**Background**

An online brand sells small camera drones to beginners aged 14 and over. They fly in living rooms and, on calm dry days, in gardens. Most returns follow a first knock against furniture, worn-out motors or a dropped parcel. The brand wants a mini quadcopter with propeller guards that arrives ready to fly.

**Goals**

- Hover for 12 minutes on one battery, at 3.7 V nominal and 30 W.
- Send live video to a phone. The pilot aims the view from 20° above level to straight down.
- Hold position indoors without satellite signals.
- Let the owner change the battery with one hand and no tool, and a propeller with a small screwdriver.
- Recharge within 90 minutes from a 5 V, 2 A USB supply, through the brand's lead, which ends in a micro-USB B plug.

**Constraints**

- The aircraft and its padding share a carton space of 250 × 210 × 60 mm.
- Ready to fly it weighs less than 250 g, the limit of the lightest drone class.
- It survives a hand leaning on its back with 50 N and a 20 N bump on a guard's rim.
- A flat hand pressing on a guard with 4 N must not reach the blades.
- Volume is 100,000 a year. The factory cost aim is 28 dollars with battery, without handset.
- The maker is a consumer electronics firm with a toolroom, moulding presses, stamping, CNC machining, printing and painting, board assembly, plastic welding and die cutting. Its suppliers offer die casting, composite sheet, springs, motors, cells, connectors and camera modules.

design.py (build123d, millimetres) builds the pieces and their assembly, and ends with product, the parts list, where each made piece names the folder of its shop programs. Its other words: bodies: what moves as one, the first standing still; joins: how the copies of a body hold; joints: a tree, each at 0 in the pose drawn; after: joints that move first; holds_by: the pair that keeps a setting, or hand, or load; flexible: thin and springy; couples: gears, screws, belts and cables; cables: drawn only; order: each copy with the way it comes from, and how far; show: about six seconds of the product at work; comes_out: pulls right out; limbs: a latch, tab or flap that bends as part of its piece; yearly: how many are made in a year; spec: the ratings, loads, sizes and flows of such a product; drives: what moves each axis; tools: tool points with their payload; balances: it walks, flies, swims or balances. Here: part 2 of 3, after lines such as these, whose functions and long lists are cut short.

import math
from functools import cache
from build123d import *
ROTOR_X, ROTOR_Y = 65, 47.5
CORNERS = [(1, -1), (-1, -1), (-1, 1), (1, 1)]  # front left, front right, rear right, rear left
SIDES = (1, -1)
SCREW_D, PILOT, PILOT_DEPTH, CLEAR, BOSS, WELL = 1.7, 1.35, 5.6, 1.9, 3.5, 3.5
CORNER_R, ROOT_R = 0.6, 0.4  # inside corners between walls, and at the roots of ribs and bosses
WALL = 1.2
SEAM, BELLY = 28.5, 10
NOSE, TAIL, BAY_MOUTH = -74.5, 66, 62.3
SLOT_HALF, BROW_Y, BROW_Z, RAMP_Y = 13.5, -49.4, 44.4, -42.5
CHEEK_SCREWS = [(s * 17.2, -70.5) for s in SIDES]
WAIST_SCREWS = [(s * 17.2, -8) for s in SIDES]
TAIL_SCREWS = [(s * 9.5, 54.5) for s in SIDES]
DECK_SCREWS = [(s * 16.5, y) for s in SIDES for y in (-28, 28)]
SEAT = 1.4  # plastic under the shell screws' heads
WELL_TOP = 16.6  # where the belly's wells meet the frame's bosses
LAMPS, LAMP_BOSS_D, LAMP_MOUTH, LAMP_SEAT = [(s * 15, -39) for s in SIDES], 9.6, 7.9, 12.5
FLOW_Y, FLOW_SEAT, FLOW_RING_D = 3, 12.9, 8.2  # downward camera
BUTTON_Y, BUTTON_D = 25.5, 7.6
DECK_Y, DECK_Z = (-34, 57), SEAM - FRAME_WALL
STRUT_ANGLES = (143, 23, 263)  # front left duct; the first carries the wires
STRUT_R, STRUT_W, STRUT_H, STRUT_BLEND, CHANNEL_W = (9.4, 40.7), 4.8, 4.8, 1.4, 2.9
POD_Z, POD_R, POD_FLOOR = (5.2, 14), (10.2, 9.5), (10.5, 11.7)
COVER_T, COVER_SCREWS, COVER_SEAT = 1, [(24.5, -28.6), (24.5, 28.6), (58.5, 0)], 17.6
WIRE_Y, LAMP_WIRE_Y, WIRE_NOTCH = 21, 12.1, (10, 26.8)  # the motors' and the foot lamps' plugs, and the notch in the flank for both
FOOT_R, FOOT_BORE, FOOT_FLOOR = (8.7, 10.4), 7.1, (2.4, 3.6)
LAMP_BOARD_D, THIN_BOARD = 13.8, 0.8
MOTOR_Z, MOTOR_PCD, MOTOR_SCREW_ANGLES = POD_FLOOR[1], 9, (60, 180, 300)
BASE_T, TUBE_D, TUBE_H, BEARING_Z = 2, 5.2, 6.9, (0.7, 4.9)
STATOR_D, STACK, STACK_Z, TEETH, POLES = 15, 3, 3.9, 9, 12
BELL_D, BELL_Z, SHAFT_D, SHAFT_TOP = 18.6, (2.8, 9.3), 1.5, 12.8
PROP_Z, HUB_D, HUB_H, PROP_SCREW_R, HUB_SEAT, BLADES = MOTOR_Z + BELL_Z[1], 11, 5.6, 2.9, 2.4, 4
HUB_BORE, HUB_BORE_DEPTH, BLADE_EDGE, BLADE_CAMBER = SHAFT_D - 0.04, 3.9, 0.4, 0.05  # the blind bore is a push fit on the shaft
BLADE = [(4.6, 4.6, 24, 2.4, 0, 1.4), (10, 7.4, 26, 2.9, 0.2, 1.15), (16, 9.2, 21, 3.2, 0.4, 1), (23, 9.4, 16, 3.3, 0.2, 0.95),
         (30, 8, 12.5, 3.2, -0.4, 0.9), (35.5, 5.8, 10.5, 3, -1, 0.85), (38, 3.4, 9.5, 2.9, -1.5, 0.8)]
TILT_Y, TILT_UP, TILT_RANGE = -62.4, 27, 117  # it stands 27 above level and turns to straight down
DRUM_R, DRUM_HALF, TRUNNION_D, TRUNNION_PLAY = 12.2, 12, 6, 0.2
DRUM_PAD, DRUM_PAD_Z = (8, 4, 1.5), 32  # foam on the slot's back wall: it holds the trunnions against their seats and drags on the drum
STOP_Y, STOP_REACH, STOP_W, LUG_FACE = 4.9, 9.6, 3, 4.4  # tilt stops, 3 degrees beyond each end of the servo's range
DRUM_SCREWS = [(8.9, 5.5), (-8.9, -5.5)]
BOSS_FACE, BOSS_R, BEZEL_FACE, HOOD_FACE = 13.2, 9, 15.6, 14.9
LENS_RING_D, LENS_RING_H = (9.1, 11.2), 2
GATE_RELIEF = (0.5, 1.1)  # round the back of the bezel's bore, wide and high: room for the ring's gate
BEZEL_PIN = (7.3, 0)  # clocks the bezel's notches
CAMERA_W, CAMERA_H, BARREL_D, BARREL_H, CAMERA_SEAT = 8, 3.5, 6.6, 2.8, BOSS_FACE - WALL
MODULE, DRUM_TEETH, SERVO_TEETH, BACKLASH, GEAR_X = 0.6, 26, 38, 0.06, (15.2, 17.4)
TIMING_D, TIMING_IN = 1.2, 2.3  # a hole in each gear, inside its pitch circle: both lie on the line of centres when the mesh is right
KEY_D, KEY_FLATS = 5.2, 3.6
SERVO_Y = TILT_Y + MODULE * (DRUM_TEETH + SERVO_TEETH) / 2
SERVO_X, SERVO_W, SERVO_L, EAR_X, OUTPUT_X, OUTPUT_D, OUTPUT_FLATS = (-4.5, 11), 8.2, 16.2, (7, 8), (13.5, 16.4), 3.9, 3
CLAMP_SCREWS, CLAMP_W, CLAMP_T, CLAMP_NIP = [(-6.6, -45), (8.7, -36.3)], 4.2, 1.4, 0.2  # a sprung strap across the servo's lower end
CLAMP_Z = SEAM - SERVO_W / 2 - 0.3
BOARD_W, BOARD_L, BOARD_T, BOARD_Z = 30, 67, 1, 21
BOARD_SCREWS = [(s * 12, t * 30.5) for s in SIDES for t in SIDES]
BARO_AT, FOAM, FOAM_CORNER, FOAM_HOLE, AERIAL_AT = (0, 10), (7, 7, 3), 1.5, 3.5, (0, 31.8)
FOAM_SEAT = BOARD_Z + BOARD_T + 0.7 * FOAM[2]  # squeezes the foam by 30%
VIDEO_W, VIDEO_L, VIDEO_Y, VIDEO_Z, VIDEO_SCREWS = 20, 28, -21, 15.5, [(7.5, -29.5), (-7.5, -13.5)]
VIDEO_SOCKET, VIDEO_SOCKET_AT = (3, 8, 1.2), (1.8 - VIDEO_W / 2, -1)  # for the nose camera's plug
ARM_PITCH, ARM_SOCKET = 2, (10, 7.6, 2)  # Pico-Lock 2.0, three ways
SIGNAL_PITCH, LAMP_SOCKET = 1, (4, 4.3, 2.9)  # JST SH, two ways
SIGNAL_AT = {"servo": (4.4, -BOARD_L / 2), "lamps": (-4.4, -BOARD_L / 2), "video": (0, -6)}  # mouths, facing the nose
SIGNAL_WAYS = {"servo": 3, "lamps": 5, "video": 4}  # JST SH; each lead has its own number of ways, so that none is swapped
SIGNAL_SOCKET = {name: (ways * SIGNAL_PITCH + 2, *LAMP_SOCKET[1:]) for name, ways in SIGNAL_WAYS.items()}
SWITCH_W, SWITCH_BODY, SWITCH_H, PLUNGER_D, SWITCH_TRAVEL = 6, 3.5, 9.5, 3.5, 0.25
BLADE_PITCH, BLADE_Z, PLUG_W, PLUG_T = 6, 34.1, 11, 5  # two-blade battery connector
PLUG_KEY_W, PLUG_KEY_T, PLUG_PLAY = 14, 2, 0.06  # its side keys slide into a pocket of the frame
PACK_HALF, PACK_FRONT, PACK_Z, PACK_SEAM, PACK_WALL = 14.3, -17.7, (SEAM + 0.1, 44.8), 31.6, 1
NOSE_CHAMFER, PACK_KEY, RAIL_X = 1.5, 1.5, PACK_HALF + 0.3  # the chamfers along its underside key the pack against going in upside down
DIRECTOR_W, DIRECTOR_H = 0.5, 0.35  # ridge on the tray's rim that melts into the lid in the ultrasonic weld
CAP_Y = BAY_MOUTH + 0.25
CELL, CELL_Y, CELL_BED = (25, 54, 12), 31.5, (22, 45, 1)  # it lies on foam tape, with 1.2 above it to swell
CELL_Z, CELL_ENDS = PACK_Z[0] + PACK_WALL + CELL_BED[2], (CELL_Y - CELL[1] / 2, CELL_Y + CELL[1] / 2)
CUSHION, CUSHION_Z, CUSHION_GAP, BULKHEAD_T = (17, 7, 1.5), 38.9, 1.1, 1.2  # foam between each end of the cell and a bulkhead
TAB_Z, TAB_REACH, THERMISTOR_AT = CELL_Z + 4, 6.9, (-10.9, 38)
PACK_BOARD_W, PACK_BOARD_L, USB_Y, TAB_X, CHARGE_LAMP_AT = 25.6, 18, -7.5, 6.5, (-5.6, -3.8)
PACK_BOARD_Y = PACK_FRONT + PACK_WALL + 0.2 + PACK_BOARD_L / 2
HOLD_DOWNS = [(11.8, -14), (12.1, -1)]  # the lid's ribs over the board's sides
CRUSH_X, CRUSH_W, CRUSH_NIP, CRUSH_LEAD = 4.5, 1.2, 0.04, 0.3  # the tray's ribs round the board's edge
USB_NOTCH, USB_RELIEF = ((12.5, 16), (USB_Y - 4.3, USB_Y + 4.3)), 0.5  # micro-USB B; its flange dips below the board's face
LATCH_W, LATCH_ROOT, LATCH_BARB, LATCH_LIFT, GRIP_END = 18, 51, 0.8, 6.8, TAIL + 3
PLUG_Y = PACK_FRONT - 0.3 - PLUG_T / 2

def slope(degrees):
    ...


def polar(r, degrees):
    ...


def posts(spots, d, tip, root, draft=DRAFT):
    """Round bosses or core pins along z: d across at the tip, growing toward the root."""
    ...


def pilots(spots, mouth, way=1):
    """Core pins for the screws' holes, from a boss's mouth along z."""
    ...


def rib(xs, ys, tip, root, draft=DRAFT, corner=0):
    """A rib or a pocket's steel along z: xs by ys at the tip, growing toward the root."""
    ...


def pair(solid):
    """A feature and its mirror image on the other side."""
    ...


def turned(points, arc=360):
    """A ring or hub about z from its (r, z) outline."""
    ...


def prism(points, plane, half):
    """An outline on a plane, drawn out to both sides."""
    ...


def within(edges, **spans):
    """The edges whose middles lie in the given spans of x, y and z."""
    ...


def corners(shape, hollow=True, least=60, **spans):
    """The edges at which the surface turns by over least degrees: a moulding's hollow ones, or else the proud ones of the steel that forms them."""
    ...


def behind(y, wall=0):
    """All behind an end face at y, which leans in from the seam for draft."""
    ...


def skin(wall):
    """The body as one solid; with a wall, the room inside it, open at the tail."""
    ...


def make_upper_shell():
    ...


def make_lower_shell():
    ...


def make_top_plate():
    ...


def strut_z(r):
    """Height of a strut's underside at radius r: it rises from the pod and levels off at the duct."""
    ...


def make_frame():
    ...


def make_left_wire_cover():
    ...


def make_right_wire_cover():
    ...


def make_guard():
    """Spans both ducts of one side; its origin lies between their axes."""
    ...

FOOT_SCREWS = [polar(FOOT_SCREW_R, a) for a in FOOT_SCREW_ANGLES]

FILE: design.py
@cache
def make_foot():
    """A translucent ring under the pod; the lamp board in its sole lights it. The wire strut lies along +x."""
    (r0, r1), (under, over), top = FOOT_R, FOOT_FLOOR, POD_Z[0]
    with BuildPart() as foot:
        with BuildSketch(Plane.XZ) as section:
            Polygon((0, under), (FOOT_BORE, under), (FOOT_BORE + 0.1, 0), (r0, 0), (r1 - 0.4, over), (r1, top), (r1 - 1.3, top), (r1 - 1.9, over), (0, over), align=None)
            fillet(section.vertices().group_by(Axis.Y)[0], 0.4)
        revolve(axis=Axis.Z)
        add(rib((8, 12), (-STRUT_W / 2, STRUT_W / 2), strut_z(STRUT_R[0]) - 1.3, top + 1, 3), mode=Mode.SUBTRACT)  # takes the tip of the wire cover
        with BuildSketch(Plane.XY.offset(under - 0.1)):
            with Locations(*FOOT_SCREWS):
                Circle(CLEAR / 2)
            with Locations((1.6, 0)):
                RectangleRounded(7.6, 5.8, 1.5)  # window for the lamp and its wires
        extrude(amount=over - under + 0.2, mode=Mode.SUBTRACT)
    return foot.part


def camber(row, t):
    """A point of a blade's middle line; t runs from -1 at the trailing edge to 1 at the leading edge."""
    r, width, angle, height, lean, thick = row
    return lean + t * width / 2, height + t * width / 2 * slope(angle) + BLADE_CAMBER * width * (1 - t * t)


@cache
def blade():
    """Its section has a round nose, and is bevelled to a narrow land at the trailing edge."""
    with BuildPart() as part:
        for row in BLADE:
            wide, thick = row[1], row[5]
            stations = [(-1, BLADE_EDGE), (1.3 / wide - 1, 0.66), (0.1, thick), (1 - 0.4 * thick / wide, 0.75 * thick)]
            upper, lower = ([Vector(*camber(row, t)) + Vector(0, way * high / 2) for t, high in stations] for way in SIDES)
            with BuildSketch(Plane.YZ.offset(row[0])):
                with BuildLine():
                    Spline(*lower[1:])
                    ThreePointArc(lower[-1], camber(row, 1), upper[-1])
                    Spline(*upper[:0:-1])
                    Polyline(upper[1], upper[0], lower[0], lower[1])
                make_face()
        loft()
    return part.part


PROP_SCREWS = [(s * PROP_SCREW_R, 0) for s in SIDES]


def propeller(clockwise):
    with BuildPart() as prop:
        add(turned([(0, 0), (HUB_D / 2 - 0.1, 0), (HUB_D / 2 - 0.05, 0.5), (HUB_D / 2 - 0.1, HUB_H - 0.4), (HUB_D / 2 - 0.5, HUB_H), (0, HUB_H)]).rotate(Axis.Z, 45))
        with PolarLocations(0, BLADES):
            add(blade())
        bore = HUB_BORE / 2  # with a lead-in for the shaft
        add(turned([(0, -0.1), (bore + 0.5, -0.1), (bore, 0.4), (bore, HUB_BORE_DEPTH - 0.6), (bore - 0.2, HUB_BORE_DEPTH), (0, HUB_BORE_DEPTH)]), mode=Mode.SUBTRACT)
        add(posts(PROP_SCREWS, 1.55, -0.1, HUB_H) + posts(PROP_SCREWS, 2.7, HUB_SEAT, HUB_H + 1), mode=Mode.SUBTRACT)
        add(posts([(0, s * PROP_SCREW_R) for s in SIDES], 2.4, HUB_H - 1.2, -1), mode=Mode.SUBTRACT)  # cored from below
        if clockwise:
            mirror(about=Plane.XZ, mode=Mode.REPLACE)
    return prop.part


@cache
def make_propeller_cw():
    return propeller(True)


@cache
def make_propeller_ccw():
    return propeller(False)


# ---------------------------------------------------------------- nose camera and its drive
def half_drum():
    """Half of the drum's shell with half of each trunnion, on the +z side of the split."""
    with BuildPart() as half:
        with BuildSketch(Plane.XY):
            journal, collar = TRUNNION_D / 2, SLOT_HALF - 0.15
            Polygon((0.2 - GEAR_X[0], 0), (GEAR_X[1], 0), (GEAR_X[1], KEY_D / 2 - 0.3), (GEAR_X[1] - 0.3, KEY_D / 2), (GEAR_X[0], KEY_D / 2), (GEAR_X[0], journal),
                    (collar, journal), (collar, 4.2), (DRUM_HALF, 4.2), (DRUM_HALF - 0.15, DRUM_R - 0.4), (DRUM_HALF - 0.55, DRUM_R),
                    (0.55 - DRUM_HALF, DRUM_R), (0.15 - DRUM_HALF, DRUM_R - 0.4), (-DRUM_HALF, 4.2), (-collar, 4.2), (-collar, journal), (0.2 - GEAR_X[0], journal), align=None)
        revolve(axis=Axis.X, revolution_arc=180)
        add(rib((GEAR_X[0], 20), (-4, 4), KEY_FLATS / 2, 4), mode=Mode.SUBTRACT)  # flat for the gear
    return half.part


def drum_room():
    """The drum's inside, with the bore for the camera's cable in the right trunnion."""
    inner, end = DRUM_R - WALL, DRUM_HALF - WALL
    with BuildPart() as room:
        with BuildSketch(Plane.XY):
            Polygon((-20, 0), (end, 0), (end - 0.2, inner), (0.2 - end, inner), (-end, 2.2), (-end - 0.6, 1.6), (-20, 1.6), align=None)
        revolve(axis=Axis.X)
    return room.part


@cache
def make_drum_front():
    with BuildPart() as room:
        add(drum_room())
        add(posts([(0, 0)], 2 * (BOSS_R - WALL), BOSS_FACE - WALL, 5, 2))
        with PolarLocations(0, 4):  # ribs that centre the camera
            add(rib((CAMERA_W / 2 + 0.15, 9), (-0.5, 0.5), CAMERA_SEAT - 2.6, BOSS_FACE), mode=Mode.SUBTRACT)
        add(posts(DRUM_SCREWS, BOSS, -1, DRUM_R), mode=Mode.SUBTRACT)
        add([rib((x, 1.4 * x), (y - 1.3, y + 1.3), 0.5, DRUM_R) for x, y in DRUM_SCREWS], mode=Mode.SUBTRACT)
    with BuildPart() as front:
        add(half_drum())
        add(posts([(0, 0)], 2 * BOSS_R, BOSS_FACE, 5, 4))
        beside = (DRUM_HALF - 0.6, SLOT_HALF - 0.4)  # lugs for the lower and the upper stop
        add(pair(rib(beside, (-LUG_FACE, STOP_W - LUG_FACE), STOP_REACH, 0)) + pair(rib(beside, (STOP_REACH - 4, STOP_REACH), STOP_W, 0)))
        add(posts([(0, 0)], LENS_RING_D[0] - 0.24, HOOD_FACE, BOSS_FACE - 0.2) + posts([BEZEL_PIN], 1, BOSS_FACE + 0.8, BOSS_FACE - 0.2))
        add(room.part, mode=Mode.SUBTRACT)
        add(posts([(0, 0)], BARREL_D + 0.2, HOOD_FACE + 1, 10), mode=Mode.SUBTRACT)
        add(pilots(DRUM_SCREWS, 0), mode=Mode.SUBTRACT)
    return front.part


@cache
def make_drum_back():
    with BuildPart() as room:
        add(drum_room())
        add(posts(DRUM_SCREWS, WELL + 1.9, 1, -DRUM_R), mode=Mode.SUBTRACT)
    with BuildPart() as rear:
        add(half_drum().mirror(Plane.XY))
        add(room.part, mode=Mode.SUBTRACT)
        add(posts(DRUM_SCREWS, WELL, -SEAT, -14, 0.5) + posts(DRUM_SCREWS, CLEAR, 1, -3), mode=Mode.SUBTRACT)
    return rear.part


@cache
def make_lens_bezel():
    high, bore = BEZEL_FACE - BOSS_FACE, LENS_RING_D[1] / 2 + 0.12
    with BuildPart() as bezel:
        add(turned([(bore, 0), (BOSS_R, 0), (BOSS_R - 0.1, 1.2), (BOSS_R - 0.9, high), (6.85, high), (6.75, high - 0.6), (bore, high - 0.6)]))
        add(posts([(0, 0)], 2 * (bore + GATE_RELIEF[0]), GATE_RELIEF[1], -1), mode=Mode.SUBTRACT)
        add(rib((-2.1, 2.1), (-12, 12), high - 0.7, high + 1, 5), mode=Mode.SUBTRACT)  # notches above and below
        add(posts([BEZEL_PIN], 1.3, 0.9, -1), mode=Mode.SUBTRACT)
    return bezel.part


@cache
def make_lens_ring():
    """Centres the bezel on the lens hood."""
    with BuildPart() as ring:
        with BuildSketch():
            Circle(LENS_RING_D[1] / 2)
            Circle(LENS_RING_D[0] / 2, mode=Mode.SUBTRACT)
        extrude(amount=LENS_RING_H)
        chamfer(ring.faces().sort_by(Axis.Z)[-1].edges(), 0.1)
    return ring.part


def sector(teeth, centres, hub):
    """A toothed sector on a hub: involute, 20 degrees; centres are the teeth's angles."""
    pitch = MODULE * teeth / 2
    base, root, tip = pitch * math.cos(math.radians(20)), pitch - 1.25 * MODULE, pitch + MODULE
    involute = lambda r: slope(a := math.degrees(math.acos(min(base / r, 1)))) - math.radians(a)
    half = lambda r: math.degrees((math.pi * MODULE - BACKLASH) / 4 / pitch + involute(pitch) - involute(r))
    radii = [max(base, root + 0.05), pitch - 0.15, pitch + 0.2, tip]
    first, last = centres[0] - 180 / teeth, centres[-1] + 180 / teeth
    with BuildSketch() as outline:
        with BuildLine():
            Line((0, 0), polar(root, first))
            reached = first
            for a in centres:
                RadiusArc(polar(root, reached), polar(root, a - half(radii[0])), -root)
                for way in SIDES:
                    Line(polar(root, a + way * half(radii[0])), polar(radii[0], a + way * half(radii[0])))
                    Spline(*[polar(r, a + way * half(r)) for r in radii])
                Line(polar(tip, a - half(tip)), polar(tip, a + half(tip)))
                reached = a + half(radii[0])
            RadiusArc(polar(root, reached), polar(root, last), -root)
            Line(polar(root, last), (0, 0))
        make_face()
        Circle(hub)
    return outline.sketch


def double_d(d, flats, turn=0):
    with BuildSketch() as shape:
        Circle(d / 2)
        Rectangle(flats, d, rotation=turn, mode=Mode.INTERSECT)
    return shape.sketch


GEAR_T = GEAR_X[1] - GEAR_X[0]


@cache
def make_drum_gear():
    with BuildPart() as gear:
        with BuildSketch():
            add(sector(DRUM_TEETH, [360 / DRUM_TEETH * k for k in range(-9, 2)], 4.2))
            add(double_d(KEY_D - 0.08, KEY_FLATS - 0.08, -TILT_UP), mode=Mode.SUBTRACT)
            with Locations((MODULE * DRUM_TEETH / 2 - TIMING_IN, 0)):
                Circle(TIMING_D / 2, mode=Mode.SUBTRACT)
        extrude(amount=GEAR_T)
    return gear.part


@cache
def make_servo_gear():
    hub = GEAR_X[0] - OUTPUT_X[0] - 0.3
    with BuildPart() as gear:
        with BuildSketch():
            add(sector(SERVO_TEETH, [180 + 360 / SERVO_TEETH * (k + 0.5) for k in range(-2, 10)], 3.6))
            with Locations((TIMING_IN - MODULE * SERVO_TEETH / 2, 0)):
                Circle(TIMING_D / 2, mode=Mode.SUBTRACT)
        extrude(amount=GEAR_T)
        add(posts([(0, 0)], 6.2, -hub, 0.2))
        with BuildSketch(Plane.XY.offset(-hub)):
            add(double_d(OUTPUT_D + 0.04, OUTPUT_FLATS + 0.04))
        extrude(amount=hub + OUTPUT_X[1] - GEAR_X[0], mode=Mode.SUBTRACT)
        Cylinder(0.8, 10, mode=Mode.SUBTRACT)
    return gear.part


@cache
def make_servo_clamp():
    """Its pad is drawn where it lies unloaded; the screws bend the strap by CLAMP_NIP against the servo's case."""
    with BuildPart() as strap:
        with BuildSketch():
            with BuildLine() as run:
                Line(*CLAMP_SCREWS)
            SlotArc(run.line.edge(), CLAMP_W)
            with Locations(*CLAMP_SCREWS):
                Circle(CLEAR / 2, mode=Mode.SUBTRACT)
        extrude(amount=-CLAMP_T)
        add(posts([tuple(run.line @ 0.4)[:2]], 3, SEAM - SERVO_W / 2 + CLAMP_NIP - CLAMP_Z, -0.2, 10))
    return strap.part


# ---------------------------------------------------------------- pack and button
def nose_corners(inset, tip, root):
    """The steel that chamfers both corners of the pack's nose."""
    corner = Pos(PACK_HALF - NOSE_CHAMFER / 2, PACK_FRONT + NOSE_CHAMFER / 2) * Rot(0, 0, -45)
    return pair(corner * rib((-inset, 5), (-5, 5), tip, root))


def pack_room(floor, open_end):
    return rib((PACK_WALL + 0.15 - PACK_HALF, PACK_HALF - PACK_WALL - 0.15), (PACK_FRONT + PACK_WALL + 0.15, TAIL - 1.5), floor, open_end)


def key_chamfers(inset):
    """What the chamfers along the pack's underside take off; with an inset, what they leave inside."""
    x, z = PACK_HALF - PACK_KEY - inset * math.sqrt(2), PACK_Z[0]
    return pair(prism([(x - 1, z - 1), (x + 5, z - 1), (x + 5, z + 5)], Plane.XZ.offset(50 - CAP_Y), 50))


BULKHEADS = [(CELL_ENDS[0] - CUSHION_GAP - BULKHEAD_T, CELL_ENDS[0] - CUSHION_GAP), (CELL_ENDS[1] + CUSHION_GAP, CELL_ENDS[1] + CUSHION_GAP + BULKHEAD_T)]


def energy_director():
    """Runs round the middle of the tray's rim, but not across the notches of the two sockets."""
    x, y, cut = PACK_HALF - PACK_WALL / 2, PACK_FRONT + PACK_WALL / 2, NOSE_CHAMFER - 0.3
    nose = lambda s: [(s * (PLUG_W / 2 + 1), y), (s * (x - cut), y), (s * x, y + cut)]
    runs = [[*nose(1), (x, USB_Y - 5)], [(x, USB_Y + 5), (x, TAIL - 0.8), (LATCH_W / 2 + 2, TAIL - 0.8)], [*nose(-1), (-x, TAIL - 0.8), (-LATCH_W / 2 - 2, TAIL - 0.8)]]
    with BuildPart() as ridge:
        for run in runs:
            with BuildLine(Plane.XY.offset(PACK_SEAM)) as path:
                Polyline(*run)
            with BuildSketch(Plane(path.line @ 0, x_dir=Vector(0, 0, 1).cross(path.line % 0), z_dir=path.line % 0)):
                Polygon((-DIRECTOR_W / 2, 0), (DIRECTOR_W / 2, 0), (0.03, DIRECTOR_H), (-0.03, DIRECTOR_H), align=None)
            sweep(path=path.line, transition=Transition.RIGHT)
    return ridge.part

def crush_ribs():
    """Two ribs with a lead-in grip each edge of the pack's board, so that the case takes the push and the pull of both plugs, and not the cell's tabs."""
    foot = PACK_Z[0] + PACK_WALL - 0.1
    outline = [(-CRUSH_NIP, foot), (0.8, foot), (0.8, PACK_SEAM), (CRUSH_LEAD - CRUSH_NIP, PACK_SEAM), (-CRUSH_NIP, PACK_SEAM - CRUSH_LEAD)]
    ends = [Pos(CRUSH_X, PACK_BOARD_Y + s * PACK_BOARD_L / 2) * Rot(0, 0, 90 * s) for s in SIDES]
    sides = [Pos(PACK_BOARD_W / 2, y) for x, y in HOLD_DOWNS]
    return [each for at in ends + sides for each in pair(at * prism(outline, Plane.XZ, CRUSH_W / 2))]


@cache
def make_pack_tray():
    low, floor, board = PACK_Z[0], PACK_Z[0] + PACK_WALL, PACK_SEAM - THIN_BOARD
    with BuildPart() as tray:
        with BuildSketch(Plane.XY.offset(low)):
            half = [(PACK_HALF - NOSE_CHAMFER, PACK_FRONT), (PACK_HALF, PACK_FRONT + NOSE_CHAMFER), (PACK_HALF, CAP_Y), (16.8, CAP_Y), (16.55, TAIL - 0.05)]
            Polygon(*half, *[(-x, y) for x, y in half[::-1]], align=None)
        extrude(amount=PACK_SEAM - low)
        chamfer(tray.faces().sort_by(Axis.Z)[0].edges().sort_by(Axis.Y)[0], 0.7)
        add(key_chamfers(0), mode=Mode.SUBTRACT)
        gussets = [tray.part & corner for corner in nose_corners(PACK_WALL, PACK_SEAM + 1, floor - 0.1)]
        with BuildPart(mode=Mode.SUBTRACT) as room:
            add(pack_room(floor, PACK_SEAM + 1) - key_chamfers(PACK_WALL))
            fillet(within(room.edges(), y=(0, CELL_Y), z=(low, PACK_SEAM)), PACK_WALL)
        add(rib((-13.15, 13.15), BULKHEADS[0], TAB_Z - 0.3, floor - 0.1))  # the front bulkhead below the cell's tabs; it centres the lid
        add(pair(rib((12.15, 13.17), (BULKHEADS[1][1] + 0.1, TAIL - 1.45), PACK_SEAM + 1.5, floor - 0.2, corner=0.45)))  # tongues behind the lid's rear bulkhead
        add(pair(rib((10.5, 11.5), (PACK_FRONT + 0.5, -7.5), board, floor - 0.2)) + pair(rib((7, 8), (-2, BULKHEADS[0][0] + 0.5), board, floor - 0.2)))  # under the board
        edges = corners(tray.part, y=(PACK_FRONT, CELL_ENDS[0]), z=(floor - 0.1, PACK_SEAM - 0.1))
        fillet(edges - within(edges, z=(board - 0.01, board + 0.01)), ROOT_R)  # the board's seats stay flat up to the walls
        add([*gussets, *crush_ribs(), energy_director()])
        add(rib(*USB_NOTCH, PACK_SEAM - USB_RELIEF, PACK_SEAM + 1, 3), mode=Mode.SUBTRACT)
        add(rib((-LATCH_W / 2 - 1, LATCH_W / 2 + 1), (CELL_ENDS[1], 70), floor, PACK_SEAM + 1), mode=Mode.SUBTRACT)
        add(pair(rib((LATCH_W / 2, LATCH_W / 2 + 1.1), (LATCH_ROOT, 70), low - 0.1, floor + 0.1, corner=0.5)), mode=Mode.SUBTRACT)
        catch = BAY_MOUTH - WALL - 0.15
        add(prism([(catch - 2.2, low), (catch - 0.3, low - 0.1 - LATCH_BARB), (catch, low - 0.1 - LATCH_BARB), (catch, low + 0.3), (catch - 2.2, low + 0.3)], Plane.YZ, LATCH_W / 2 - 0.6))
        # the thumb's pad stands out behind the cap, with a lip to pull by
        add(prism([(TAIL - 2.6, low + 0.3), (TAIL - 2.5, low - 0.6), (GRIP_END - 1.3, low - 0.6), (GRIP_END - 1.1, low - 2.2), (GRIP_END - 0.05, low - 2.2), (GRIP_END, low + 0.55),
                   (TAIL - 0.1, floor - 0.05)], Plane.YZ, LATCH_W / 2 - 0.4))
    return tray.part


@cache
def make_pack_lid():
    ceiling = PACK_Z[1] - PACK_WALL
    with BuildPart() as lid:
        add(skin(0))
        add(prism([(CAP_Y, PACK_SEAM), (80, PACK_SEAM), (80, 50), (CAP_Y + 0.2, 50)], Plane.YZ, 30), mode=Mode.INTERSECT)
        add(behind(TAIL), mode=Mode.SUBTRACT)
        with BuildPart() as case:
            add(rib((0.13 - PACK_HALF, PACK_HALF - 0.13), (PACK_FRONT + 0.13, CAP_Y + 1), PACK_Z[1], PACK_SEAM))
            fillet(case.faces().sort_by(Axis.Z)[-1].edges().filter_by(Axis.Y), CORNER_R)  # small, so that upside down they meet the rails' key
        add(nose_corners(0, PACK_SEAM - 0.1, PACK_Z[1] + 0.1), mode=Mode.SUBTRACT)
        add(prism([(PACK_FRONT - 1, PACK_Z[1] - 1.8), (PACK_FRONT + 1.8, PACK_Z[1] + 1), (PACK_FRONT - 1, PACK_Z[1] + 1)], Plane.YZ, 20), mode=Mode.SUBTRACT)
        # a ledge for the finger over the latch's pad: a pinch frees the pack and draws it
        add(prism([(TAIL - 0.5, PACK_SEAM), (GRIP_END, PACK_SEAM), (GRIP_END - 0.05, PACK_SEAM + 2.8), (GRIP_END - 1.1, PACK_SEAM + 2.8), (GRIP_END - 1.3, PACK_SEAM + 1.4),
                   (TAIL - 0.5, PACK_SEAM + 1.4)], Plane.YZ, LATCH_W / 2 + 2))
        with BuildPart(mode=Mode.SUBTRACT):
            add(pack_room(ceiling, PACK_SEAM - 1) - nose_corners(PACK_WALL, PACK_SEAM - 1, ceiling))
            for x, y in HOLD_DOWNS:
                add(pair(rib((x, 15), (y - 0.5, y + 0.5), PACK_SEAM + 0.05, PACK_Z[1])), mode=Mode.SUBTRACT)  # hold the board down
            for ys, tip, way in ((BULKHEADS[0], TAB_Z + 0.6, -1), (BULKHEADS[1], PACK_SEAM + 0.2, 1)):  # bulkheads with a lead-in, each backed by two ribs
                face, behind_it = ys[::way]
                add(rib((-15, 15), ys, tip, PACK_Z[1]) - prism([(face - way, tip - 1), (face + 1.3 * way, tip - 1), (face - way, tip + 3)], Plane.YZ, 20), mode=Mode.SUBTRACT)
                add(pair(rib((4, 5), (behind_it - 0.3 * way, behind_it + 4 * way), TAB_Z + 1, PACK_Z[1])), mode=Mode.SUBTRACT)
        fillet([edge for edge in corners(lid.part, y=(PACK_FRONT, TAIL - 1), x=(-PACK_HALF + 0.5, PACK_HALF - 0.5), z=(PACK_SEAM, ceiling + 0.1)) if edge.length > 2.5], CORNER_R)
        add(rib((-PLUG_W / 2 - 0.2, PLUG_W / 2 + 0.2), (-20, PACK_FRONT + 2), BLADE_Z + 2.7, PACK_SEAM - 1, 3), mode=Mode.SUBTRACT)
        add(rib(*USB_NOTCH, PACK_SEAM + 3.4, PACK_SEAM - 1, 3), mode=Mode.SUBTRACT)  # micro-USB B
        add(posts([CHARGE_LAMP_AT], 1.5, ceiling - 0.1, PACK_Z[1] + 0.1), mode=Mode.SUBTRACT)
    return lid.part


BUTTON_SEAT, BUTTON_FLANGE, FLANGE_Z = BOARD_Z - SWITCH_H - BELLY - 0.1, BUTTON_D + 1.8, (1.6, 2.6)  # the flange keeps it in the belly


@cache
def make_power_button():
    face, bore, grip, (under, over) = BUTTON_D / 2, PLUNGER_D / 2 + 0.12, PLUNGER_D / 2 - 0.05, FLANGE_Z
    with BuildPart() as cap:
        add(turned([(0, 0), (face - 0.3, 0), (face, 0.3), (face, under), (BUTTON_FLANGE / 2, under), (BUTTON_FLANGE / 2, over), (bore + 1.05, over), (bore + 1, 4.2),
                    (bore + 0.05, 4.2), (bore, BUTTON_SEAT), (0, BUTTON_SEAT)]))
        with PolarLocations(0, 6, 30):  # crush ribs grip the switch's plunger
            add(prism([(grip, BUTTON_SEAT), (bore + 0.3, BUTTON_SEAT), (bore + 0.3, 4.1), (bore + 0.1, 4.1), (grip, 3.6)], Plane.XZ, 0.4))
    return cap.part


# ---------------------------------------------------------------- boards and foam
def plate(w, l, t, corner, holes):
    with BuildPart() as board:
        with BuildSketch():
            RectangleRounded(w, l, corner)
            for spots, d in holes:
                with Locations(*spots):
                    Circle(d / 2, mode=Mode.SUBTRACT)
        extrude(amount=t)
    return board.part


PIN_D, PIN_HOLE, BOARD_HOLE, AERIAL_HOLE = 1.5, 1.7, 2, 0.8
PLUG_PINS = [(s * BLADE_PITCH / 2, PLUG_Y) for s in SIDES]
SOCKET_PINS = [(s * BLADE_PITCH / 2, PACK_FRONT + 5.2 - PACK_BOARD_Y) for s in SIDES]
THERMISTOR_PINS, THERMISTOR_HOLE = [(THERMISTOR_AT[0] + s * 0.7, 3.7) for s in SIDES], 0.5
LAMP_PADS = [(3.8, s * 1.2) for s in SIDES]


@cache
def make_main_board():
    return plate(BOARD_W, BOARD_L, BOARD_T, 2, [(BOARD_SCREWS, BOARD_HOLE), (PLUG_PINS, PIN_HOLE), ([AERIAL_AT], AERIAL_HOLE)])


@cache
def make_pack_board():
    return plate(PACK_BOARD_W, PACK_BOARD_L, THIN_BOARD, 1, [(SOCKET_PINS, PIN_HOLE), (THERMISTOR_PINS, THERMISTOR_HOLE)])


@cache
def make_lamp_board():
    with BuildPart() as board:
        with BuildSketch():
            Circle(LAMP_BOARD_D / 2)
            with Locations(*FOOT_SCREWS):
                Circle(BOARD_HOLE / 2, mode=Mode.SUBTRACT)
        extrude(amount=THIN_BOARD)
    return board.part


@cache
def make_barometer_foam():
    return plate(*FOAM, FOAM_CORNER, [([(0, 0)], FOAM_HOLE)])


@cache
def make_drum_pad():
    return plate(*DRUM_PAD, FOAM_CORNER, [])


@cache
def make_cell_bed():
    return plate(*CELL_BED, FOAM_CORNER, [])


@cache
def make_cell_cushion():
    return plate(*CUSHION, FOAM_CORNER, [])


# ---------------------------------------------------------------- bought parts
def tube(outer, inner, z0, z1):
    return turned([(inner / 2, z0), (outer / 2, z0), (outer / 2, z1), (inner / 2, z1)])


def pan_screw(d, length, head, high, tip, tip_length):
    with BuildPart() as screw:
        add(turned([(0, -length), (tip / 2, -length), (d / 2, tip_length - length), (d / 2, 0), (head / 2, 0), (head / 2, 0.58 * high), (0.34 * head, high), (0, high)]))
        with BuildSketch(Plane.XY.offset(high)):  # cross recess
            Rectangle(0.55 * head, 0.12 * head)
            Rectangle(0.12 * head, 0.55 * head)
        extrude(amount=-0.55 * high, mode=Mode.SUBTRACT)
    return screw.part


def make_tapping_screw(length):
    return pan_screw(SCREW_D, length, 3.2, 1.41, 0.3, 1.36)


def make_motor_screw():
    return pan_screw(1.6, 3, 3.2, 1.3, 1.2, 0.2)


def make_hub_screw():
    return pan_screw(1.4, 4, 2.5, 0.8, 1.1, 0.15)


MOTOR_HOLES = [polar(MOTOR_PCD / 2, a) for a in MOTOR_SCREW_ANGLES]


def make_motor_base():
    with BuildPart() as base:
        with BuildSketch():
            Circle(3.4)
            with PolarLocations(MOTOR_PCD / 4 + 0.5, 3, MOTOR_SCREW_ANGLES[0]):
                SlotOverall(MOTOR_PCD / 2 + 2.6, 3.4)
            with Locations(*MOTOR_HOLES):
                Circle(0.8, mode=Mode.SUBTRACT)
        extrude(amount=BASE_T)
        add(tube(TUBE_D, 0, 0, TUBE_H))
        add(turned([(0, 0), (2, 0), (2, BEARING_Z[0] + 2), (1.6, BEARING_Z[0] + 2), (1.6, BEARING_Z[1]), (2, BEARING_Z[1]), (2, TUBE_H), (0, TUBE_H)]), mode=Mode.SUBTRACT)
    return base.part


def make_motor_stator():
    with BuildPart() as stator:
        with BuildSketch(Plane.XY.offset(STACK_Z)):
            Circle(STATOR_D / 2)
            Circle(STATOR_D / 2 - 0.6, mode=Mode.SUBTRACT)
            with PolarLocations(STATOR_D / 2, TEETH, 180 / TEETH):
                Rectangle(2, 1.2, mode=Mode.SUBTRACT)
            with PolarLocations(5, TEETH):
                Rectangle(4.2, 1.4)
            Circle(3.6)
            Circle(TUBE_D / 2, mode=Mode.SUBTRACT)
        extrude(amount=STACK)
    return stator.part


def make_motor_winding():
    with BuildPart() as coil:
        with BuildSketch(Plane.YZ.offset(4.2)):
            with Locations((0, STACK_Z + STACK / 2)):
                RectangleRounded(2.9, STACK + 1.6, 1.1)
                Rectangle(1.4, STACK, mode=Mode.SUBTRACT)
        extrude(amount=2.4)
    with BuildPart() as winding:
        with PolarLocations(0, TEETH):
            add(coil.part)
        add(tube(9.8, 8.8, STACK_Z - 1.05, STACK_Z - 0.55))  # the wires from coil to coil
    return winding.part


def make_motor_bell():
    (low, top), r = BELL_Z, BELL_D / 2
    with BuildPart() as bell_:
        add(turned([(r - 0.6, low), (r, low), (r, top - 0.5), (r - 0.5, top), (SHAFT_D / 2, top), (SHAFT_D / 2, TUBE_H), (1.1, TUBE_H), (1.1, top - 1.9), (4, top - 1.9), (4, top - 1), (r - 0.6, top - 1)]))
        with BuildSketch(Plane.XY.offset(top - 1.2)):  # four cooling windows
            Circle(7.8)
            Circle(4.6, mode=Mode.SUBTRACT)
            with PolarLocations(0, 2, 0, 180):
                Rectangle(BELL_D, 2.6, mode=Mode.SUBTRACT)
        extrude(amount=2, mode=Mode.SUBTRACT)
        with Locations(*[(x, y, top) for x, y in PROP_SCREWS]):
            Cylinder(0.7, 4, mode=Mode.SUBTRACT)
    return bell_.part


def make_motor_magnets():
    with BuildPart() as magnets:
        with BuildSketch(Plane.XY.offset(STACK_Z - 0.3)):
            Circle(BELL_D / 2 - 0.6)
            Circle(STATOR_D / 2 + 0.2, mode=Mode.SUBTRACT)
            with PolarLocations(STATOR_D / 2, POLES):
                Rectangle(2.1, 0.5, mode=Mode.SUBTRACT)
        extrude(amount=STACK + 0.6)
    return magnets.part


def make_motor_shaft():
    r, groove = SHAFT_D / 2, BEARING_Z[0] - 0.25
    return turned([(0, 0.1), (r, 0.1), (r, groove), (r - 0.2, groove), (r - 0.2, BEARING_Z[0]), (r, BEARING_Z[0]), (r, SHAFT_TOP - 0.2), (r - 0.2, SHAFT_TOP), (0, SHAFT_TOP)])


def make_motor_clip():
    return tube(2.6, SHAFT_D - 0.4, BEARING_Z[0] - 0.25, BEARING_Z[0])


def make_bearing_outer():
    return tube(4, 2.8, 0, 2)


def make_bearing_inner():
    return tube(2.7, SHAFT_D, 0, 2)


def make_camera_module():
    """Origin on the shoulder of the sensor's holder; the lens looks along +z."""
    with BuildPart() as module:
        Box(CAMERA_W, CAMERA_W, CAMERA_H, align=(Align.CENTER, Align.CENTER, Align.MAX))
        add(turned([(0, 0), (BARREL_D / 2, 0), (BARREL_D / 2, BARREL_H), (2.9, BARREL_H), (2.9, BARREL_H - 0.9), (0, BARREL_H - 0.9)]))
    return module.part


def make_camera_lens():
    with BuildPart() as lens:
        with BuildSketch(Plane.XZ):
            with BuildLine():
                Polyline((0, BARREL_H), (0, BARREL_H - 0.9), (2.9, BARREL_H - 0.9), (2.9, BARREL_H - 0.6))
                TangentArc((0, BARREL_H), (2.9, BARREL_H - 0.6), tangent=(1, 0))
            make_face()
        revolve(axis=Axis.Z)
    return lens.part


def make_servo_case():
    """Built about the output's axis, which is z; the case's long end is +y."""
    with BuildPart() as case:
        with BuildSketch(Plane((0, (SERVO_L - SERVO_W) / 2, SERVO_X[0]))):
            RectangleRounded(SERVO_W, SERVO_L, 0.5)
        extrude(amount=SERVO_X[1] - SERVO_X[0])
        with BuildSketch(Plane((0, (SERVO_L - SERVO_W) / 2, EAR_X[0]))):
            RectangleRounded(SERVO_W - 1.6, SERVO_L + 5.4, 1)
            with GridLocations(1, SERVO_L + 2.8, 1, 2):
                Circle(0.6, mode=Mode.SUBTRACT)
        extrude(amount=EAR_X[1] - EAR_X[0])
        with BuildSketch(Plane.XY.offset(SERVO_X[1])):  # gear housing
            Circle(SERVO_W / 2 - 0.1)
            with Locations((0, 4.2)):
                Circle(2.2)
        extrude(amount=OUTPUT_X[0] - SERVO_X[1])
        add(tube(OUTPUT_D + 0.1, 0, SERVO_X[1], OUTPUT_X[0]), mode=Mode.SUBTRACT)
    return case.part


def make_servo_output():
    with BuildPart() as shaft:
        add(tube(OUTPUT_D, 0, SERVO_X[1], OUTPUT_X[0] + 0.2))
        with BuildSketch(Plane.XY.offset(OUTPUT_X[0])):
            add(double_d(OUTPUT_D, OUTPUT_FLATS))
        extrude(amount=OUTPUT_X[1] - OUTPUT_X[0])
        add(tube(1.4, 0, OUTPUT_X[1] - 3.8, OUTPUT_X[1]), mode=Mode.SUBTRACT)
    return shaft.part


def make_video_board():
    with BuildPart() as board:
        add(plate(VIDEO_W, VIDEO_L, THIN_BOARD, 1, [([(x, y - VIDEO_Y) for x, y in VIDEO_SCREWS], BOARD_HOLE)]))
        with BuildSketch(Plane.XY.offset(THIN_BOARD)):  # sockets for the two cameras, and the flash memory
            with Locations((0, VIDEO_L / 2 - 1.8)):
                Rectangle(9, 3)
            with Locations(VIDEO_SOCKET_AT):
                Rectangle(*VIDEO_SOCKET[:2])
            with Locations((4, 0)):
                Rectangle(4, 5)
        extrude(amount=VIDEO_SOCKET[2])
    return board.part


def make_camera_plug():
    """Presses down over its socket; origin on the board."""
    wide, long, high = VIDEO_SOCKET
    with BuildPart() as plug:
        with Locations((0, 0, high)):
            Box(wide + 1, long + 1, 1.2)
        Box(wide - 0.04, long - 0.04, 2 * high, mode=Mode.SUBTRACT)
    return plug.part


def make_video_shield():
    with BuildPart() as can:
        Box(10.4, 22, 1.8, align=(Align.CENTER, Align.CENTER, Align.MAX))
        chamfer(can.faces().sort_by(Axis.Z)[0].edges(), 0.3)
    return can.part


def plug_nose(size, play):
    """The keyed part of a plug that enters its socket."""
    w, deep, h = size
    with BuildPart() as nose:
        with BuildSketch(Plane.XZ):
            with Locations((0, h / 2)):
                Rectangle(w - 2 + play, h - 0.7 + play)
            with Locations((0, h / 2 + 0.3)):
                Rectangle(w - 1.2 + play, 0.5 + play)
        extrude(amount=1.5 - deep)
    return nose.part


def make_socket(size):
    """Lies on z = 0 with its mouth at y = 0, facing -y."""
    with BuildPart() as socket:
        Box(*size, align=(Align.CENTER, Align.MIN, Align.MIN))
        add(plug_nose(size, 0), mode=Mode.SUBTRACT)
    return socket.part


PLUG_GRIP = 1.5


def make_plug(size):
    with BuildPart() as plug:
        add(plug_nose(size, 0.04))
        with Locations((0, 0, size[2] / 2)):
            Box(size[0] - (3 if size == ARM_SOCKET else 0.4), PLUG_GRIP, size[2] - 0.3, align=(Align.CENTER, Align.MAX, Align.CENTER))
    return plug.part


def make_battery_plug():
    """Stands on the main board, its blades toward the tail."""
    blade_z = BLADE_Z - BOARD_Z - BOARD_T
    with BuildPart() as plug:
        Box(PLUG_W, PLUG_T, blade_z + 2.8, align=(Align.CENTER, Align.CENTER, Align.MIN))
        with Locations((0, -PLUG_T / 2, blade_z + 2.8)):
            Box(PLUG_KEY_W, PLUG_KEY_T, 9, align=(Align.CENTER, Align.MIN, Align.MAX))
        with GridLocations(BLADE_PITCH, 1, 2, 1):
            add(tube(PIN_D, 0, -BOARD_T - 0.8, 0))
            add(prism([(0, blade_z - 1.5), (7, blade_z - 1.5), (7.6, blade_z - 0.9), (7.6, blade_z + 0.9), (7, blade_z + 1.5), (0, blade_z + 1.5)], Plane.YZ, 0.4))
    return plug.part


def make_pack_socket():
    """Lies on the pack's board, its face at y = 0."""
    blade_z = BLADE_Z - PACK_SEAM
    with BuildPart() as socket:
        Box(PLUG_W, 7, blade_z + 2.5, align=(Align.CENTER, Align.MIN, Align.MIN))
        with GridLocations(BLADE_PITCH, 1, 2, 1):
            with Locations((0, 5.2, 0)):
                add(tube(PIN_D, 0, -THIN_BOARD - 0.7, 0))
            with Locations((0, 0, blade_z)):
                Box(0.84, 11.4, 3.4, mode=Mode.SUBTRACT)
            add(prism([(-1.1, -0.1), (1.1, -0.1), (0.3, 0.9), (-0.3, 0.9)], Plane.XY.offset(blade_z), 1.7), mode=Mode.SUBTRACT)  # funnels for the blades
    return socket.part


def make_cell():
    with BuildPart() as cell:
        Box(*CELL, align=(Align.CENTER, Align.CENTER, Align.MIN))
        fillet(cell.edges().filter_by(Axis.Y), 3.2)
    return cell.part


def make_cell_tab():
    """A nickel strip from the cell's end down to its pad on the pack's board."""
    pad_z, out, knee = PACK_SEAM - CELL_Z, TAB_Z - CELL_Z, 3 - TAB_REACH
    return prism([(0, out), (0, out + 0.2), (knee, out + 0.2), (knee, pad_z + 0.2), (-TAB_REACH, pad_z + 0.2), (-TAB_REACH, pad_z), (knee + 0.2, pad_z), (knee + 0.2, out)], Plane.YZ, 2.5)


def make_cell_thermistor():
    """A film thermistor; it lies on z = 0."""
    return plate(2.6, 4, 0.5, 0.6, [])


def make_switch_body():
    with BuildPart() as body:
        Box(SWITCH_W, SWITCH_W, SWITCH_BODY, align=(Align.CENTER, Align.CENTER, Align.MIN))
        with GridLocations(7.4, 4.5, 2, 2):
            Box(1.6, 0.7, 0.3, align=(Align.CENTER, Align.CENTER, Align.MIN))
        add(tube(PLUNGER_D + 0.1, 0, SWITCH_BODY - 1.6 - SWITCH_TRAVEL, SWITCH_BODY), mode=Mode.SUBTRACT)
    return body.part


def make_switch_plunger():
    r = PLUNGER_D / 2
    return turned([(0, SWITCH_BODY - 1.6), (r, SWITCH_BODY - 1.6), (r, SWITCH_H - 0.15), (r - 0.15, SWITCH_H), (0, SWITCH_H)])


def make_nose_lamp():
    """LED 3."""
    with BuildPart() as led:
        add(turned([(0, 0), (1.9, 0), (1.9, 1), (1.5, 1), (1.5, 3.7), (0, 3.7)]))
        with Locations((0, 0, 3.7)):
            Sphere(1.49)
        with GridLocations(2.5, 1, 2, 1):
            Box(0.5, 0.5, 4, align=(Align.CENTER, Align.CENTER, Align.MAX))
    return led.part


# ---------------------------------------------------------------- places
DOWN = Rot(0, 180, 0)  # turns a screw or a board's part to hang from its face
STRUT_WAYS = [Vector(sx * polar(1, STRUT_ANGLES[0])[0], -sy * polar(1, STRUT_ANGLES[0])[1]) for sx, sy in CORNERS]
PODS = [Location(Plane((sx * ROTOR_X, sy * ROTOR_Y, 0), x_dir=way, z_dir=(0, 0, 1))) for (sx, sy), way in zip(CORNERS, STRUT_WAYS)]
MOTORS = [at * Pos(0, 0, MOTOR_Z) for at in PODS]
HUBS = [at * Pos(0, 0, PROP_Z) for at in PODS]
DRUM = Pos(0, TILT_Y, SEAM) * Rot(90 - TILT_UP, 0, 0)
SERVO = Pos(0, SERVO_Y, SEAM) * Location(Plane.YZ)
CAMERAS = [DRUM * Pos(0, 0, CAMERA_SEAT), Pos(0, FLOW_Y, FLOW_SEAT) * DOWN]
ARM_SOCKETS = [Pos(sx * BOARD_W / 2, sy * WIRE_Y, BOARD_Z) * Rot(0, 0, 90 * sx) * DOWN for sx, sy in CORNERS]
LAMP_SOCKETS = [Pos(sx * BOARD_W / 2, sy * LAMP_WIRE_Y, BOARD_Z) * Rot(0, 0, 90 * sx) * DOWN for sx, sy in CORNERS]
SIGNAL_SOCKETS = {name: Pos(x, y, BOARD_Z) * DOWN for name, (x, y) in SIGNAL_AT.items()}
SWITCH = Pos(0, BUTTON_Y, BOARD_Z) * DOWN
CAMERA_PLUG = Pos(VIDEO_SOCKET_AT[0], VIDEO_Y + VIDEO_SOCKET_AT[1], VIDEO_Z + THIN_BOARD)
THERMISTOR = Pos(THERMISTOR_AT[0], CELL_ENDS[0], THERMISTOR_AT[1]) * Rot(90, 0, 0)
FOOT_BOARD_Z = FOOT_FLOOR[0] - THIN_BOARD
LONG_SCREWS = {  # TAPPING 1.7x6, by what they hold
    "deck": [Pos(x, y, DECK_Z) * DOWN for x, y in DECK_SCREWS],
    "board": [Pos(x, y, BOARD_Z) * DOWN for x, y in BOARD_SCREWS],
    "covers": [Pos(s * x, y, COVER_SEAT) * DOWN for s in SIDES for x, y in COVER_SCREWS],
    "feet": [at * Pos(x, y, FOOT_BOARD_Z) * DOWN for at in PODS for x, y in FOOT_SCREWS],
    "belly": [Pos(x, y, SEAM - SEAT) * DOWN for x, y in CHEEK_SCREWS] + [Pos(x, y, WELL_TOP - SEAT) * DOWN for x, y in WAIST_SCREWS + TAIL_SCREWS],
    "drum": [DRUM * Pos(x, y, -SEAT) * DOWN for x, y in DRUM_SCREWS],
    "clamp": [Pos(x, y, CLAMP_Z - CLAMP_T) * DOWN for x, y in CLAMP_SCREWS],
}

if __name__ == "__main__":
    long_screw, short_screw, motor_screw, hub_screw = make_tapping_screw(6), make_tapping_screw(4.5), make_motor_screw(), make_hub_screw()
    base, stator, winding, bell_, magnets = make_motor_base(), make_motor_stator(), make_motor_winding(), make_motor_bell(), make_motor_magnets()
    shaft, clip, outer_ring, inner_ring = make_motor_shaft(), make_motor_clip(), make_bearing_outer(), make_bearing_inner()
    camera, lens, lamp, tab = make_camera_module(), make_camera_lens(), make_nose_lamp(), make_cell_tab()
    arm_socket, arm_plug, lamp_socket, lamp_plug = make_socket(ARM_SOCKET), make_plug(ARM_SOCKET), make_socket(LAMP_SOCKET), make_plug(LAMP_SOCKET)
    assembly = Compound(children=[
        Pos() * make_frame(),  # Frame-1
        Pos() * make_upper_shell(),  # Upper shell-1
        Pos() * make_lower_shell(),  # Lower shell-1
        Pos() * make_top_plate(),  # Top plate-1
        Pos() * make_left_wire_cover(),  # Left wire cover-1
        Pos() * make_right_wire_cover(),  # Right wire cover-1
        *[Rot(0, 0, a) * Pos(ROTOR_X, 0, 0) * make_guard() for a in (0, 180)],  # Guard
        *[at * make_foot() for at in PODS],  # Foot
        *[at * Pos(0, 0, FOOT_BOARD_Z) * make_lamp_board() for at in PODS],  # Foot lamp board
        *[at * base for at in MOTORS],  # Motor base
        *[at * stator for at in MOTORS],  # Motor stator
        *[at * winding for at in MOTORS],  # Motor winding
        *[at * Pos(0, 0, z) * outer_ring for at in MOTORS for z in BEARING_Z],  # Motor bearing outer ring
        *[at * Pos(0, 0, z) * inner_ring for at in MOTORS for z in BEARING_Z],  # Motor bearing inner ring
        *[at * bell_ for at in MOTORS],  # Motor bell
        *[at * magnets for at in MOTORS],  # Motor magnets
        *[at * shaft for at in MOTORS],  # Motor shaft
        *[at * clip for at in MOTORS],  # Motor clip
        *[at * Pos(x, y, POD_FLOOR[0]) * DOWN * motor_screw for at in PODS for x, y in MOTOR_HOLES],  # Motor screw
        *[at * make_propeller_cw() for at in HUBS[0::2]],  # Propeller CW
        *[at * make_propeller_ccw() for at in HUBS[1::2]],  # Propeller CCW
        *[at * Pos(x, y, HUB_SEAT) * hub_screw for at in HUBS for x, y in PROP_SCREWS],  # Hub screw
        DRUM * make_drum_front(),  # Drum front-1
        DRUM * make_drum_back(),  # Drum back-1
        DRUM * Pos(0, 0, BOSS_FACE) * make_lens_bezel(),  # Lens bezel-1
        DRUM * Pos(0, 0, BOSS_FACE) * make_lens_ring(),  # Lens ring-1
        *[at * camera for at in CAMERAS],  # Camera module
        *[at * lens for at in CAMERAS],  # Camera lens
        Pos(GEAR_X[0], TILT_Y, SEAM) * Location(Plane.YZ) * make_drum_gear(),  # Drum gear-1
        SERVO * make_servo_case(),  # Servo case-1
        SERVO * make_servo_output(),  # Servo output-1
        SERVO * Pos(0, 0, GEAR_X[0]) * make_servo_gear(),  # Servo gear-1
        SERVO * Pos(0, 0, GEAR_X[1]) * hub_screw,  # Hub screw-9
        Pos(0, 0, CLAMP_Z) * make_servo_clamp(),  # Servo clamp-1
        Pos(0, BROW_Y + (DRUM_PAD_Z - SEAM) * slope(1), DRUM_PAD_Z) * Rot(90 - 1, 0, 0) * make_drum_pad(),  # Drum pad-1
        Pos(0, 0, BOARD_Z) * make_main_board(),  # Main board-1
        Pos(*BARO_AT, (BOARD_Z + BOARD_T + FOAM_SEAT - FOAM[2]) / 2) * make_barometer_foam(),  # Barometer foam-1
        *[at * arm_socket for at in ARM_SOCKETS],  # Arm socket
        *[at * arm_plug for at in ARM_SOCKETS],  # Arm plug
        *[at * lamp_socket for at in LAMP_SOCKETS],  # Lamp socket
        *[at * lamp_plug for at in LAMP_SOCKETS],  # Lamp plug
        SIGNAL_SOCKETS["servo"] * make_socket(SIGNAL_SOCKET["servo"]),  # Servo socket-1
        SIGNAL_SOCKETS["servo"] * make_plug(SIGNAL_SOCKET["servo"]),  # Servo plug-1
        SIGNAL_SOCKETS["lamps"] * make_socket(SIGNAL_SOCKET["lamps"]),  # Nose socket-1
        SIGNAL_SOCKETS["lamps"] * make_plug(SIGNAL_SOCKET["lamps"]),  # Nose plug-1
        SIGNAL_SOCKETS["video"] * make_socket(SIGNAL_SOCKET["video"]),  # Signal socket-1
        SIGNAL_SOCKETS["video"] * make_plug(SIGNAL_SOCKET["video"]),  # Signal plug-1
        Pos(0, PLUG_Y, BOARD_Z + BOARD_T) * make_battery_plug(),  # Battery plug-1
        SWITCH * make_switch_body(),  # Switch body-1
        SWITCH * make_switch_plunger(),  # Switch plunger-1
        Pos(0, BUTTON_Y, BELLY + 0.1) * make_power_button(),  # Power button-1
        Pos(0, VIDEO_Y, VIDEO_Z) * make_video_board(),  # Video board-1
        Pos(0, VIDEO_Y, VIDEO_Z) * make_video_shield(),  # Video shield-1
        CAMERA_PLUG * make_camera_plug(),  # Camera plug-1
        *[Pos(x, y, LAMP_SEAT + 1) * DOWN * lamp for x, y in LAMPS],  # Nose lamp

        Pos() * make_pack_tray(),  # Pack tray-1
        Pos() * make_pack_lid(),  # Pack lid-1
        Pos(0, PACK_BOARD_Y, PACK_SEAM - THIN_BOARD) * make_pack_board(),  # Pack board-1
        Pos(0, PACK_FRONT, PACK_SEAM) * make_pack_socket(),  # Pack socket-1
        Pos(0, CELL_Y, CELL_Z) * make_cell(),  # Cell-1
        *[Pos(s * TAB_X, CELL_ENDS[0], CELL_Z) * tab for s in SIDES],  # Cell tab
        Pos(0, CELL_ENDS[0] + CELL_BED[1] / 2, CELL_Z - CELL_BED[2]) * make_cell_bed(),  # Cell bed-1
        *[Pos(0, y, CUSHION_Z) * Rot(90 * s, 0, 0) * make_cell_cushion() for s, y in zip(SIDES, CELL_ENDS)],  # Cell cushion
        THERMISTOR * make_cell_thermistor(),  # Cell thermistor-1
        *[at * long_screw for group in LONG_SCREWS.values() for at in group],  # Screw
        *[Pos(x, y, VIDEO_Z + THIN_BOARD) * short_screw for x, y in VIDEO_SCREWS],  # Short screw
    ])


# ---------------------------------------------------------------- wiring
def point(body, at, way, place=Location()):
    """A cable's point and heading, given in the coordinates of place."""
    start = (place * Pos(*at)).position
    heading = ((place * Pos(*(Vector(at) + Vector(way)))).position - start).normalized()
    return [body, [round(v, 2) for v in start], [round(v, 3) for v in heading]]


def wire(d, colour, *points):
    return {"d": d, "finish": f"{colour} plastic", "through": list(points)}


def arm_wires(place, arm_socket, lamp_socket):
    """The motor's three phases and the foot lamp's pair: along the wire strut and over the cover, each set into its own plug."""
    def along(side, lift):
        return [point("airframe", (r, side, strut_z(r) + lift), (1, 0, strut_z(r + 0.5) - strut_z(r - 0.5)), place) for r in (10, 17, 25, 33, 42)]

    def into(socket, size, x):
        return point("airframe", (x, -PLUG_GRIP, size[2] / 2), (0, 1, 0), socket)

    def from_motor(k, lift, r=3.5):
        """Down through the pod's floor, and round a bend of radius r into the strut."""
        bend = place * Pos(4.6 + r, 0, strut_z(10) + lift + 0.85 * r)
        return [point("airframe", (4.6, 1.15 * k, MOTOR_Z + STACK_Z - 0.8), (0, 0, -1), place),
                *[point("airframe", (polar(r, a)[0], side * k, polar(r, a)[1]), (polar(1, a + 90)[0], 0, polar(1, a + 90)[1]), bend) for a, side in ((180, 1.1), (220, 0.9), (260, 0.7))]]

    phases = [wire(1.1, colour, *from_motor(k, lift), *along(0.62 * k, lift), into(arm_socket, ARM_SOCKET, ARM_PITCH * k))
              for k, lift, colour in ((1, 2.85, "red"), (0, 1.65, "yellow"), (-1, 2.85, "black"))]
    pair_ = [wire(0.6, colour, point("airframe", (*pad_at, FOOT_FLOOR[0]), (0, 0, 1), place), *along(0.9 * k, 0.7), into(lamp_socket, LAMP_SOCKET, SIGNAL_PITCH * k / 2))
             for k, pad_at, colour in zip(SIDES, LAMP_PADS, ("red", "black"))]
    return phases + pair_


def coil(place, r, quarters, rise=0):
    """Slack wound about the z of place, from its +x; rise is for each turn."""
    return [point("airframe", (*polar(r, 90 * k), rise * k / 4), (*polar(1, 90 * k + 90), 0), place) for k in range(quarters + 1)]


def from_plug(name, way):
    x, y = SIGNAL_AT[name]
    return point("airframe", (x + SIGNAL_PITCH * (way - (SIGNAL_WAYS[name] - 1) / 2), y - PLUG_GRIP, BOARD_Z - SIGNAL_SOCKET[name][2] / 2), (0, -1, 0))


def body_wires():
    at = lambda *place: point("airframe", place[:3], place[3:])
    lamp_x, lamp_y, legs, video_top = LAMPS[0][0], LAMPS[0][1], LAMP_SEAT + 5, VIDEO_Z + THIN_BOARD
    servo = [wire(0.6, colour, from_plug("servo", k), at(SIGNAL_AT["servo"][0] + k - 1, SERVO_Y + 2, 19.9, 0, -1, 0.15), at(SIGNAL_AT["servo"][0] + k - 1, SERVO_Y - 1.6, SEAM - SERVO_W / 2, 0, 0, 1))
             for k, colour in enumerate(("black", "red", "white"))]
    # every lead to the belly has a loop of slack, so that the belly lies open beside the airframe, 45 away, while they are plugged in
    right_lamp = [wire(0.6, colour, from_plug("lamps", k), at(-7.6, lamp_y - 0.9 * k, 24, 0, 0, 1), *coil(Pos(-10.2, lamp_y - 0.9 * k, 41.5) * Rot(90, 0, 0), 2.6, 2),
                       at(-12.8, lamp_y - 0.9 * k, 27, 0, 0, -1), at(1.25 - 2.5 * k - lamp_x, lamp_y, legs, 0, 0, -1)) for k, colour in enumerate(("red", "black"))]
    left_lamp = [wire(0.6, colour, from_plug("lamps", 4 - k), *coil(Pos(1.4, -42.2, 18) * Rot(0, 0, 180), 4.3 + 0.7 * k, 6, -0.9),
                      at(10.5, -37.8 - 0.7 * k, 16.7 + 0.7 * k, 1, 0, 0), at(lamp_x - 1.25 + 2.5 * k, lamp_y + 0.25, 16.6 + 0.7 * k, 0.8, -0.6, 0)) for k, colour in enumerate(("red", "black"))]
    video = [wire(0.6, colour, from_plug("video", k), *coil(Pos(3.7, -9.5, 19.5) * Rot(0, 0, 180), 5.2 - k, 2), *coil(Pos(8.9 - k, 13.4, 17.5) * Rot(0, -90, 0), 2, 2),
                  at(8.9 - k, -6, video_top + 0.4, 0, -1, 0), at(8.9 - k, -10, video_top + 0.2, 0, -1, 0)) for k, colour in enumerate(("black", "red", "white", "yellow"))]
    nose = wire(1, "black", point("camera", (0, 0, CAMERA_SEAT - CAMERA_H), (0, 0, -1), DRUM), point("camera", (-7, 0, 0), (-1, 0, 0), DRUM), at(-14.6, TILT_Y, SEAM, -1, 0, 0),
                at(-18.8, TILT_Y + 4.2, SEAM, 0, 1, 0), *coil(Pos(-18.8, -41.5, SEAM + 6) * Rot(0, 90, 0), 6, 3, 2), at(-17.4, -45.5, 27, 0, 0.5, -1), at(-18.4, -33, 17.4, 0.1, 1, -0.2),
                point("airframe", (-VIDEO_SOCKET[0] / 2 - 0.5, 0, VIDEO_SOCKET[2]), (1, 0, 0), CAMERA_PLUG))
    flow = wire(0.3, "amber", at(0, FLOW_Y - CAMERA_W / 2, FLOW_SEAT + CAMERA_H - 0.3, 0, -1, 0), at(0, VIDEO_Y + VIDEO_L / 2 - 0.3, video_top + 0.6, 0, -1, 0))
    receiver_aerial = wire(0.8, "white", at(AERIAL_AT[0], AERIAL_AT[1], BOARD_Z, 0, 0, -1), at(AERIAL_AT[0], AERIAL_AT[1] + 4, 17, 0, 1, 0), at(AERIAL_AT[0], 59, 15, 0, 1, 0))
    video_aerial = wire(0.8, "grey", at(8.5, -17, video_top + 0.3, 1, 0.2, 0), at(12.4, -13, video_top, 0, 1, -0.1), at(12.4, -4, 15, 0, 1, -0.2), at(12.4, 13, 13, 0, 1, 0))
    thermistor = [wire(0.3, "amber", point("pack", (x - THERMISTOR_AT[0], -2, 0.25), (0, -1, 0), THERMISTOR), point("pack", (x, BULKHEADS[0][1] - 0.5, TAB_Z + 0.15), (0, -1, 0)),
                       point("pack", (x, PACK_BOARD_Y + y + 2.5, TAB_Z + 0.15), (0, -1, 0)), point("pack", (x, PACK_BOARD_Y + y, PACK_SEAM), (0, 0, -1))) for x, y in THERMISTOR_PINS]
    return [*servo, *right_lamp, *left_lamp, *video, nose, flow, receiver_aerial, video_aerial, *thermistor]


# ---------------------------------------------------------------- the product
def copies(name, *numbers):
    return [f"{name}-{n}" for n in numbers]


def screws(group):
    names = list(LONG_SCREWS)
    first = 1 + sum(len(LONG_SCREWS[n]) for n in names[:names.index(group)])
    return copies("Screw", *range(first, first + len(LONG_SCREWS[group])))


def put(names, way, travel):
    return {"put": names, "from": list(way), "travel": travel}


def made(folder, material, finish):
    return {"folder": folder, "material": material, "finish": finish}


def bought(name, material, finish, grams, **more):
    return {"bought": name, "material": material, "finish": finish, "grams": grams, **more}


def tapped(d, pitch, spots, z0, z1):
    return [{"male": False, "d": d, "pitch": pitch, "from": [x, y, z0], "to": [x, y, z1]} for x, y in spots]


GREY, BLACK = "#797b7e plastic", "#1c1c1e plastic"
MOTOR = "brushless outrunner motor 1503, 7500 KV, 0.1 ohm, 3.7 V, 5.5 A, shaft 1.5"
SERVO_UNIT = "hobby servo sub-micro 2 g, 5 V, plastic gears, 0.02 N m"
CAMERA_UNIT = "camera module 8 x 8, 720p, fixed focus, with cable"
VIDEO_UNIT = "Wi-Fi video and optical flow module 2.4 GHz, 5 V 1.2 W"
CELL_UNIT = "lithium polymer pouch cell 122554, 3.7 V, 1800 mAh, 15 C"
SWITCH_UNIT = "push switch PTS645SM95, surface mount, 1.6 N"
ROTORS = ["front left rotor", "front right rotor", "rear right rotor", "rear left rotor"]
PROPELLERS = ["Propeller CW-1", "Propeller CCW-1", "Propeller CW-2", "Propeller CCW-2"]
